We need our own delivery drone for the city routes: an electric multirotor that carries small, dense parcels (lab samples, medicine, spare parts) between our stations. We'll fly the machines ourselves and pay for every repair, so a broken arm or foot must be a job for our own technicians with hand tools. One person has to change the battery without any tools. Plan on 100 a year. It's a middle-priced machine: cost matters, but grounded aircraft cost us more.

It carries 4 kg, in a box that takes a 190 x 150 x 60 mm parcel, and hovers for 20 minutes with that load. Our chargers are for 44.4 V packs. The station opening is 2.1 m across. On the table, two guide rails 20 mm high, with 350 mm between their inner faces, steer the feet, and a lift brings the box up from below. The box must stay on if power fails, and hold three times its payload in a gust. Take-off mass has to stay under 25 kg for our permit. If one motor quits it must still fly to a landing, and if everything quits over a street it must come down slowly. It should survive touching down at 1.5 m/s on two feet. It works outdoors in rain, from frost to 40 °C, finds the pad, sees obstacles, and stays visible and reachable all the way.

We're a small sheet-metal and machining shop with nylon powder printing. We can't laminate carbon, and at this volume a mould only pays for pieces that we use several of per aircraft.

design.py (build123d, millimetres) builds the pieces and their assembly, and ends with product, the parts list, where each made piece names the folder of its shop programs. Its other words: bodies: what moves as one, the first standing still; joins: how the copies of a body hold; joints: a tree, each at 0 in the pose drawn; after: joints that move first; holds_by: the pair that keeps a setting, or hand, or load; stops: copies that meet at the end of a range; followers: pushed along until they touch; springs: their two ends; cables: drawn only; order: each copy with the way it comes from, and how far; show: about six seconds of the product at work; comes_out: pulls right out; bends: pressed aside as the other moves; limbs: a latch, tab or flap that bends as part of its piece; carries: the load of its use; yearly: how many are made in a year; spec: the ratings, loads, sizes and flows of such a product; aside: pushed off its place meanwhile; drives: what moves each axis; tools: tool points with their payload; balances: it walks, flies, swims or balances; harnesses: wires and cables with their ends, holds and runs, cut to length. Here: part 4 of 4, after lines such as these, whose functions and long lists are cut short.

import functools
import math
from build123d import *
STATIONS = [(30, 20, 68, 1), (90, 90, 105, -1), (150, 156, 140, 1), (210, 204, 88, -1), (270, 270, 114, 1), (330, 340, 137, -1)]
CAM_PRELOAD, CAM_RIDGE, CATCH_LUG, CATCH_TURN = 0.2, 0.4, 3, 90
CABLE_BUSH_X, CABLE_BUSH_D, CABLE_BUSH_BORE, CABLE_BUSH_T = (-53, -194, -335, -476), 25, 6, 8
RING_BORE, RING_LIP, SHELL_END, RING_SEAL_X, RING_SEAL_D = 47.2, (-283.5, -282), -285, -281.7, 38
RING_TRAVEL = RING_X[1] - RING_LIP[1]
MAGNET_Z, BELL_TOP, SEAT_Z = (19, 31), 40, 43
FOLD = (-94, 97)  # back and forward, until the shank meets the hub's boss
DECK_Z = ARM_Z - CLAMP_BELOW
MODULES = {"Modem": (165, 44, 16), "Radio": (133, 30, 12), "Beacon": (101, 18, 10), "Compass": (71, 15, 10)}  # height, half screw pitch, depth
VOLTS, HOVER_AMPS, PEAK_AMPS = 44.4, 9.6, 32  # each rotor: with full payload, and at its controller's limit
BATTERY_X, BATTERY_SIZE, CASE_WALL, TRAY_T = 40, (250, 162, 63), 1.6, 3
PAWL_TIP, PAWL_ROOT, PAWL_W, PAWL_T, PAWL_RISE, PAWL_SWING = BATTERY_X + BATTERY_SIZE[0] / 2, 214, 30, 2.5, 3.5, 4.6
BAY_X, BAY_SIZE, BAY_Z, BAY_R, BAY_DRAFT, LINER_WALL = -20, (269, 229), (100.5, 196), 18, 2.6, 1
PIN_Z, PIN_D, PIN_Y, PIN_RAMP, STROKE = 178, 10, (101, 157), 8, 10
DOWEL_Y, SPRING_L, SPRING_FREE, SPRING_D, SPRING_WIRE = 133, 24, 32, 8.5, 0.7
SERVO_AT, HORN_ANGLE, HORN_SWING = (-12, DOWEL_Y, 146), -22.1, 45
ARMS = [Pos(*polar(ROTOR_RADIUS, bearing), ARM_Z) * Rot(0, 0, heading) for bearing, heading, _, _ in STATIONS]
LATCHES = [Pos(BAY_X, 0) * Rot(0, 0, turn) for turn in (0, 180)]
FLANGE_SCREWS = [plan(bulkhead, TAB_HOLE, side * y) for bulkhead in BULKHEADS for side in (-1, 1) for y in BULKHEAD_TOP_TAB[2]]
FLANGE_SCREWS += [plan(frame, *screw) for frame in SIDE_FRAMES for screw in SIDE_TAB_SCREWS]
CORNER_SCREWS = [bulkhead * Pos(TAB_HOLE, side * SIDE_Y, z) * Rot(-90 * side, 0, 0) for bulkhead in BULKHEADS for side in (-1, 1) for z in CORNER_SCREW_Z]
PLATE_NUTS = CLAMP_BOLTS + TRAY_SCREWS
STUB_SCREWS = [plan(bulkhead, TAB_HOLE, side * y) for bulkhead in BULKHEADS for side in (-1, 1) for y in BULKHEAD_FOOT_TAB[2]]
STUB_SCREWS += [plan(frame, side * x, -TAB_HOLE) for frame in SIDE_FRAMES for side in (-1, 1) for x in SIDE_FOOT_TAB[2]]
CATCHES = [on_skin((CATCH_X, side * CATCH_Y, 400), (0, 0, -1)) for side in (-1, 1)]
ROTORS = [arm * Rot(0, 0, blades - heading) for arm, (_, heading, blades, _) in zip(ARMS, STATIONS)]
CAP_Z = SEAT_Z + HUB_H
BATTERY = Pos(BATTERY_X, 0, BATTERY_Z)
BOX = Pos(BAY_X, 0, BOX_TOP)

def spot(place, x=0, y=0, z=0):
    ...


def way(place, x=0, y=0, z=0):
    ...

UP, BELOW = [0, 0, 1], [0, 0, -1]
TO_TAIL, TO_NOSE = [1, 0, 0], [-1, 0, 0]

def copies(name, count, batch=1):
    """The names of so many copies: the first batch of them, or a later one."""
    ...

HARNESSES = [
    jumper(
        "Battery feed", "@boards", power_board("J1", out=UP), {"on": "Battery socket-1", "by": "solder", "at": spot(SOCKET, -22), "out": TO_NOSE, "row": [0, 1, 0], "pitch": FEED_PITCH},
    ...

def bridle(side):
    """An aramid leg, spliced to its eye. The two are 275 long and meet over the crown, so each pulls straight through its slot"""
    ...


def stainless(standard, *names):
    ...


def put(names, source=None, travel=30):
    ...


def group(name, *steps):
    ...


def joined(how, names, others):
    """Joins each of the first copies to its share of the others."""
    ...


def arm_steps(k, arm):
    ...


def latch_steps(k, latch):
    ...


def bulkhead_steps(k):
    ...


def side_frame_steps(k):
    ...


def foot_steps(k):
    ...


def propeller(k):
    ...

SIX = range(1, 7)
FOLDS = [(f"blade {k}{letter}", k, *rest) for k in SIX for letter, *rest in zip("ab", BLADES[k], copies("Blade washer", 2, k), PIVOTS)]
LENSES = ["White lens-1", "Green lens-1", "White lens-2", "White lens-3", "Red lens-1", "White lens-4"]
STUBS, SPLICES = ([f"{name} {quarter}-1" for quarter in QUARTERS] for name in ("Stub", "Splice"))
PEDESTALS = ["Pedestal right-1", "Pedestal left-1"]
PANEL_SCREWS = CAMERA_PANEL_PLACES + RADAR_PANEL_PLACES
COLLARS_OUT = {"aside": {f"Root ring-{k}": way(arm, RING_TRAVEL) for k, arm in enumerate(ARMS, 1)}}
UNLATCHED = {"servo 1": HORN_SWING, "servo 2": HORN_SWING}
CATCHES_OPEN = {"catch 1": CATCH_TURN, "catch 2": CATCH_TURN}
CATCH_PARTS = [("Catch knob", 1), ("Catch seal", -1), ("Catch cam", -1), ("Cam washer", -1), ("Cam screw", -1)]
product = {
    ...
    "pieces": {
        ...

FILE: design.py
        **stainless("ISO7380 M4x10", "Stub screw"),
        **stainless("ISO7380 M4x12", "Foot screw"),
        **stainless("ISO7380 M5x8", "Eye screw"),
        **stainless("ISO10642 M3x14", "Pod screw"),
        **stainless("ISO10642 M3x20", "Hub screw"),
        **stainless("TAPPING 2.2x6.5", "Panel screw", "Camera screw", "Radar screw"),
        **stainless("TAPPING 2.9x6.5", "Cam screw"),
        **stainless("TAPPING 2.9x9.5", "Bracket screw"),
        **stainless("TAPPING 2.9x13", "Connector screw"),
        **stainless("TAPPING 3.5x9.5", "Servo screw"),
    },
    "bodies": {
        "airframe": ["Lower plate-1"],
        **{
            f"rotor {k}": [f"Motor bell-{k}", f"Motor magnet ring-{k}", f"Propeller hub-{k}", f"Propeller cap-{k}"]
            + [copy for name in ("Blade washer", "Blade screw", "Hub screw") for copy in copies(name, 2, k)]
            for k in SIX
        },
        **{name: [blade] for name, _, blade, _, _ in FOLDS},
        **{f"horn {k}": [f"Servo horn-{k}"] for k in (1, 2)},
        **{f"pin {k}": [f"Latch pin-{k}", f"Latch dowel-{k}"] for k in (1, 2)},
        "box": ["Cargo box-1", "Box rim-1", "Box lid-1"],
        **{f"collar {k}": [f"Root ring-{k}"] for k in SIX},
        "hatch": ["Hatch-1"],
        **{f"catch {k}": [f"Catch knob-{k}", f"Catch cam-{k}", f"Catch seal-{k}", f"Cam washer-{k}", f"Cam screw-{k}"] for k in (1, 2)},
        "battery": ["Battery case-1", "Battery lid-1", "Battery cells-1", "Battery management-1"],
    },
    "joins": [
        *joined("press", copies("Plate nut", len(PLATE_NUTS)) + copies("Liner standoff", 4) + copies("Board standoff", 4), ["Lower plate-1"]),
        *[join for name, count in (("Flange nut", 4), ("Stub nut", 4), ("Corner nut", 12)) for join in joined("press", copies(name, count), copies("Bulkhead", 2))],
        *[join for name, screws in (("Flange nut", FLANGE_SCREWS), ("Stub nut", STUB_SCREWS)) for join in joined("press", copies(name, len(screws))[4:], copies("Side frame", 2))],
        *joined("press", copies("Clamp dowel", 24), copies("Arm clamp", 12)),
        *joined("clamp", copies("Arm clamp", 12), copies("Arm tube", 6)),
        *joined("press", copies("Cable bush", 6 * len(CABLE_BUSH_X)), copies("Arm tube", 6)),
        *joined("press", copies("Mast insert", 4), PEDESTALS),
        *joined("press", copies("Crown insert", 6), ["Parachute tub-1"]),
        *joined("press", copies("Latch dowel", 2), copies("Latch pin", 2)),
        *joined("press", copies("Latch insert", 4), copies("Latch housing", 2)),
        *joined("press", copies("Foot insert", 8), STUBS),
        *joined("press", copies("Foot bush", 8), copies("Foot", 4)),
        *[join for name in ("Motor mount", "Shoulder bush", "Arm fairing", "Tube grommet") for join in joined("glue", copies(name, 6), copies("Arm tube", 6))],
        *joined("glue", LENSES, copies("Pod cover", 6)),
        *joined("glue", copies("Thermal pad", 6), copies("Pod cover", 6)),
        *joined("glue", [*SPLICES, *STUBS, "Nose frame-1", "Tail cowl-1"], ["Lower shell-1"]),
        *joined("glue", ["Hatch frame-1", *PEDESTALS], ["Upper shell-1"]),
        ["Upper shell-1", "Lower shell-1", "glue"],  # the seam is bedded all round in white peelable sealant
        *joined("glue", ["Camera panel seal-1", "Radar panel seal-1"], ["Nose frame-1"]),
        ["Hatch seal-1", "Hatch frame-1", "glue"],
        ["Crown gasket-1", "Parachute lid-1", "glue"],
        *joined("glue", copies("Patch antenna", 2), copies("Antenna mast", 2)),
        *joined("glue", copies("Radome", 2), copies("Antenna mast", 2)),
        *joined("glue", copies("Box sensor", 2), copies("Latch housing", 2)),
        *joined("glue", copies("Pin sensor", 2), copies("Latch housing", 2)),
        *joined("glue", copies("Sponge pad", 8), ["Battery receiver-1", "Bay liner-1"]),
        *joined("glue", copies("Felt pad", 4), ["Battery receiver-1"]),
        *joined("glue", ["Battery cells-1", "Battery lid-1"], ["Battery case-1"]),
        ["Battery management-1", "Battery cells-1", "glue"],  # taped and wired to the cells as sold
        ["Parachute-1", "Parachute tub-1", "glue"],  # hook-and-loop tape under the launcher; the bridle carries the aircraft
        ["Parachute lid-1", "Parachute tub-1", "snap"],
        ["Box rim-1", "Cargo box-1", "glue"],
        ["Box lid-1", "Cargo box-1", "rests"],
    ],
    "joints": [
        *[{"name": f"rotor {k}", "type": "hinge", "on": "airframe", "moves": f"rotor {k}", "at": spot(ARMS[k - 1], z=MAGNET_Z[0]), "axis": UP} for k in SIX],
        *[
            {
                "name": name, "type": "hinge", "on": f"rotor {k}", "moves": name, "at": spot(ROTORS[k - 1], *pivot, CAP_Z), "axis": [0, 0, STATIONS[k - 1][3]],
                "range": list(FOLD), "holds_by": [washer, blade],
            }
            for name, k, blade, washer, pivot in FOLDS
        ],
        *[{"name": f"servo {k}", "type": "hinge", "on": "airframe", "moves": f"horn {k}", "at": spot(latch, *SERVO_AT), "axis": UP, "range": [0, HORN_SWING]} for k, latch in enumerate(LATCHES, 1)],
        *[{"name": f"pin {k}", "type": "slide", "on": "airframe", "moves": f"pin {k}", "at": spot(latch, 0, DOWEL_Y, PIN_Z), "axis": way(latch, y=1), "range": [0, STROKE]} for k, latch in enumerate(LATCHES, 1)],
        {"name": "box", "type": "slide", "on": "airframe", "moves": "box", "at": spot(BOX), "axis": BELOW, "range": [0, BAY_Z[0] - 1], "comes_out": True, "after": UNLATCHED, "holds_by": "load"},
        *[
            {
                "name": f"collar {k}", "type": "slide", "on": "airframe", "moves": f"collar {k}", "at": spot(arm, RING_SEAL_X), "axis": way(arm, 1),
                "range": [0, RING_TRAVEL], "holds_by": [f"Ring seal-{k}", f"Root ring-{k}"],  # it can also be turned
            }
            for k, arm in enumerate(ARMS, 1)
        ],
        {"name": "hatch", "type": "slide", "on": "airframe", "moves": "hatch", "at": spot(CATCHES[0]), "axis": UP, "range": [0, 100], "comes_out": True, "after": CATCHES_OPEN, "holds_by": "hand"},
        *[
            {
                "name": f"catch {k}", "type": "hinge", "on": "hatch", "moves": f"catch {k}", "at": spot(catch), "axis": way(catch, z=1),
                "range": [0, CATCH_TURN], "holds_by": [f"Catch cam-{k}", "Hatch frame-1"],
            }
            for k, catch in enumerate(CATCHES, 1)
        ],
        {
            "name": "battery", "type": "slide", "on": "airframe", "moves": "battery", "at": spot(BATTERY), "axis": TO_TAIL, "range": [0, BATTERY_SIZE[0]], "comes_out": True,
            "after": {**CATCHES_OPEN, "hatch": 100, "battery pawl": PAWL_SWING}, "holds_by": ["Battery receiver-1", "Battery case-1"],
        },
    ],
    "limbs": [
        {
            "name": "battery pawl", "of": "Battery receiver-1", "box": [[PAWL_TIP - 1, -PAWL_W / 2 - 1, -1], [PAWL_ROOT, PAWL_W / 2 + 1, 10]],
            "at": [PAWL_ROOT, 0, DECK_Z + PAWL_T / 2], "axis": [0, -1, 0], "range": [0, PAWL_SWING],
        },
    ],
    "stops": [
        *[{"joint": f"pin {k}", "at": end, "between": [f"Latch dowel-{k}", f"Latch housing-{k}"]} for k in (1, 2) for end in (0, STROKE)],
        *[{"joint": f"collar {k}", "at": end, "between": [f"Root ring-{k}", f"{stop}-{k}"]} for k in SIX for end, stop in ((0, "Shoulder bush"), (RING_TRAVEL, "Arm fairing"))],
        *[{"joint": f"catch {k}", "at": end, "between": [f"Catch knob-{k}", "Hatch-1"]} for k in (1, 2) for end in (0, CATCH_TURN)],
        {"joint": "battery", "at": 0, "between": ["Battery case-1", "Sponge pad-1"]},
    ],
    "bends": [[f"Catch cam-{k}", "Hatch frame-1"] for k in (1, 2)],
    "followers": [{"joint": f"pin {k}", "between": [f"Latch dowel-{k}", f"Servo horn-{k}"], "toward": -1} for k in (1, 2)],
    "springs": [
        {"copy": f"Latch spring-{k}", "from": ["airframe", spot(latch, 0, PIN_Y[1] + SPRING_L, PIN_Z)], "to": [f"pin {k}", spot(latch, 0, PIN_Y[1], PIN_Z)]}
        for k, latch in enumerate(LATCHES, 1)
    ],
    "drives": [
        *[{"joint": f"rotor {k}", "by": [f"Motor stator-{k}", f"Motor magnet ring-{k}"], "rated": 1.2, "peak": 1.65, "speed": 6000 * 6} for k in SIX],
        *[{"joint": f"servo {k}", "by": [f"Servo case-{k}", f"Servo horn-{k}"], "rated": 0.5, "peak": 1.5, "speed": 275} for k in (1, 2)],
    ],
    "tools": [{"on": "Cargo box-1", "at": spot(BOX, z=-45), "payload_kg": 4}],
    "carries": [{"on": ["Box rim-1"], "newtons": 40}],
    "balances": True,
    "harnesses": HARNESSES,
    "cables": [bridle(side) for side in (-1, 1)],
    "order": [
        put("Lower plate-1"),
        put(copies("Plate nut", len(PLATE_NUTS)) + copies("Board standoff", 4), BELOW),
        put(copies("Liner standoff", 4), UP),
        group("down sensors", put("Sensor bracket-1"), put(["Down camera-1", "Rangefinder-1"], BELOW), put(copies("Sensor screw", 4), UP)),
        group(
            "front bulkhead",
            *bulkhead_steps(1),
            put("Mission computer-1", TO_TAIL),
            put(copies("Computer screw", 4), TO_NOSE),
            put("@down sensors", TO_NOSE),
            put(copies("Bracket screw", 2), TO_TAIL, 45),
        ),
        group("rear bulkhead", *bulkhead_steps(2), put([f"{name}-1" for name in MODULES], TO_TAIL), put(copies("Module screw", 2 * len(MODULES)), TO_NOSE)),
        put("@front bulkhead", BELOW),
        put("@rear bulkhead", BELOW),
        put(copies("Flange screw", 4), UP),
        *side_frame_steps(1),
        *side_frame_steps(2),
        put(copies("Flange screw", len(FLANGE_SCREWS))[4:] + copies("Eye nut", 2), UP),
        put(copies("Eye screw", 2), BELOW),
        *[put(f"Corner screw-{k}", way(place, z=1)) for k, place in enumerate(CORNER_SCREWS, 1)],
        put("Bay liner-1", BELOW, 170),
        put(copies("Liner screw", 4) + copies("Sponge pad", 4, 2), BELOW, 110),
        group("socket", put("Battery socket-1"), put(copies("Socket grommet", 2), TO_NOSE)),
        group(
            "receiver",
            put("Battery receiver-1"),
            put("@socket", TO_NOSE),
            put(copies("Connector washer", 2), TO_NOSE),
            put(copies("Connector screw", 2), TO_NOSE),
            put(copies("Sponge pad", 4), TO_TAIL),
            put(copies("Felt pad", 4), UP),
        ),
        put("@receiver", UP),
        put(copies("Tray screw", 4), UP),
        group("boards", put("Power board-1"), put(copies("Damper", 4), UP), put(copies("Damper screw", 4), BELOW)),
        put("@boards", UP, 60),
        put(copies("Board screw", 4), UP),
        put("Flight controller-1", UP),
        put(copies("Damper screw", 4, 2), UP),
        *[step for k, latch in enumerate(LATCHES, 1) for step in (latch_steps(k, latch), {"put": [f"@latch {k}"], "path": [way(latch, y=15), [0, 0, -110]]})],
        put(copies("Latch screw", 4), UP),
        *[step for k in range(1, 13) for step in (group(f"clamp {k}", put(f"Arm clamp-{k}"), put(copies("Clamp dowel", 2, k), BELOW)), put(f"@clamp {k}", UP))],
        group(
            "upper plate",
            put("Upper plate-1"),
            put(["Bridge-1", "Positioning receiver-1", *copies("Tub post", 4)], UP),
            put(copies("Bridge screw", 4) + copies("Receiver screw", 2) + copies("Post screw", 4), BELOW),
        ),
        put("@upper plate", UP),
        put(copies("Clamp bolt", 12), UP, 60),
        *[step for k, arm in enumerate(ARMS, 1) for step in (arm_steps(k, arm), put(f"@arm {k}", way(arm, 1), 90), put(f"Lock screw-{k}", UP))],
        put(copies("Clamp bolt", 12, 2), UP, 60),
        group("tub", put("Parachute tub-1"), put(copies("Crown insert", 6), UP)),
        put("@tub", UP),
        put(copies("Tub screw", 4), UP, 50),
        put("Parachute-1", UP, 45),
        group("cowl", put("Tail cowl-1"), put(["Arming button-1", "Sounder-1"], TO_TAIL), put(["Button nut-1", "Sounder nut-1"], TO_NOSE, 60)),
        group("lower shell", put("Lower shell-1"), *[{"put": [name], "path": [[0, side * 25, 0], [0, 0, 60]]} for name, side in zip(SPLICES, (1, -1, 1, -1))], {"put": ["Nose frame-1"], "path": [[40, 0, 10], [0, 0, 200]]}, put("@cowl", TO_TAIL, 70)),
        put("@lower shell", BELOW, 230) | COLLARS_OUT,
        *[step for k, stub in enumerate(STUBS, 1) for step in (group(f"stub {k}", put(stub), put(copies("Foot insert", 2, k), BELOW)), put(f"@stub {k}", BELOW, 60))],
        put(copies("Stub screw", len(STUB_SCREWS)), BELOW),
        *[step for k in range(1, 5) for step in foot_steps(k)],
        put(copies("Foot screw", 8), BELOW, 60),
        group("battery", put("Battery case-1"), put(["Battery cells-1", "Battery management-1"], UP, 70), put("Battery lid-1", UP, 40)),
        put("@battery", TO_TAIL, 460),  # in use it goes in last, through the hatch
        group(
            "upper shell",
            put("Upper shell-1"),
            put("Hatch frame-1", [-0.6, 0, -0.8], 180),
            put("Hatch seal-1", UP, 130),
            put("Hatch-1", UP, 130),
            *[put(f"{name}-{k}", way(catch, z=side), 150) for k, catch in enumerate(CATCHES, 1) for name, side in CATCH_PARTS],
            put(PEDESTALS, UP),
            put(copies("Mast insert", 4), UP),
            put(copies("Antenna mast", 2), UP),
            put(copies("Mast screw", 4), UP, 80),
            put(copies("Patch antenna", 2), UP),
            put(copies("Radome", 2), UP),
        ),
        put("@upper shell", UP, 160) | COLLARS_OUT,
        put(copies("Crown screw", 6), UP),
        group("parachute lid", put("Parachute lid-1"), put("Crown gasket-1", BELOW)),
        put("@parachute lid", UP),
        put(["Camera panel seal-1", "Radar panel seal-1"], TO_NOSE, 80),
        group("camera panel", put("Camera panel-1"), put(copies("Eye camera", 2), TO_TAIL, 60), put(copies("Camera screw", 4), TO_TAIL, 45)),
        group("radar panel", put("Radar panel-1"), put("Radar-1", TO_TAIL), put(copies("Radar screw", 2), TO_TAIL)),
        put("@camera panel", TO_NOSE, 80),
        put("@radar panel", TO_NOSE, 60),
        *[put(f"Panel screw-{k}", way(place, z=1)) for k, place in enumerate(PANEL_SCREWS, 1)],
        *[put(propeller(k), UP) for k in SIX],
        put(copies("Hub screw", 12), UP),
        group("box", put("Cargo box-1"), put("Box rim-1", BELOW, 100), put("Box lid-1", UP)),
        put("@box", BELOW, 200) | {"aside": {f"Latch {part}-{k}": way(latch, y=STROKE - 1) for k, latch in enumerate(LATCHES, 1) for part in ("pin", "dowel")}},
    ],
    "show": [
        {"move": {f"rotor {k}": 1440 * STATIONS[k - 1][3] for k in SIX}, "seconds": 2.5, "steady": True},
        {"move": UNLATCHED, "seconds": 0.6},
        {"move": {"box": BAY_Z[0] - 1}, "seconds": 1.2},
        {"move": dict.fromkeys(UNLATCHED, 0), "seconds": 0.4},
        {"move": {f"rotor {k}": 2520 * STATIONS[k - 1][3] for k in SIX}, "seconds": 1.8, "steady": True},
    ],
    "spec": {
        "grams": 12500 + 330,
        "volts": VOLTS,
        "watts": 2580,
        "run_hours": 0.34,
        "loads": [{"on": "Box rim-1", "newtons": 120, "way": BELOW}],
        "work": [{"drive": "servo 1", "by": "motor", "out": "pin 1", "travel": 9, "newtons": 40, "rated": 1500}],  # a dry pin's friction under the full box and its pads, against the stall torque
    },
}
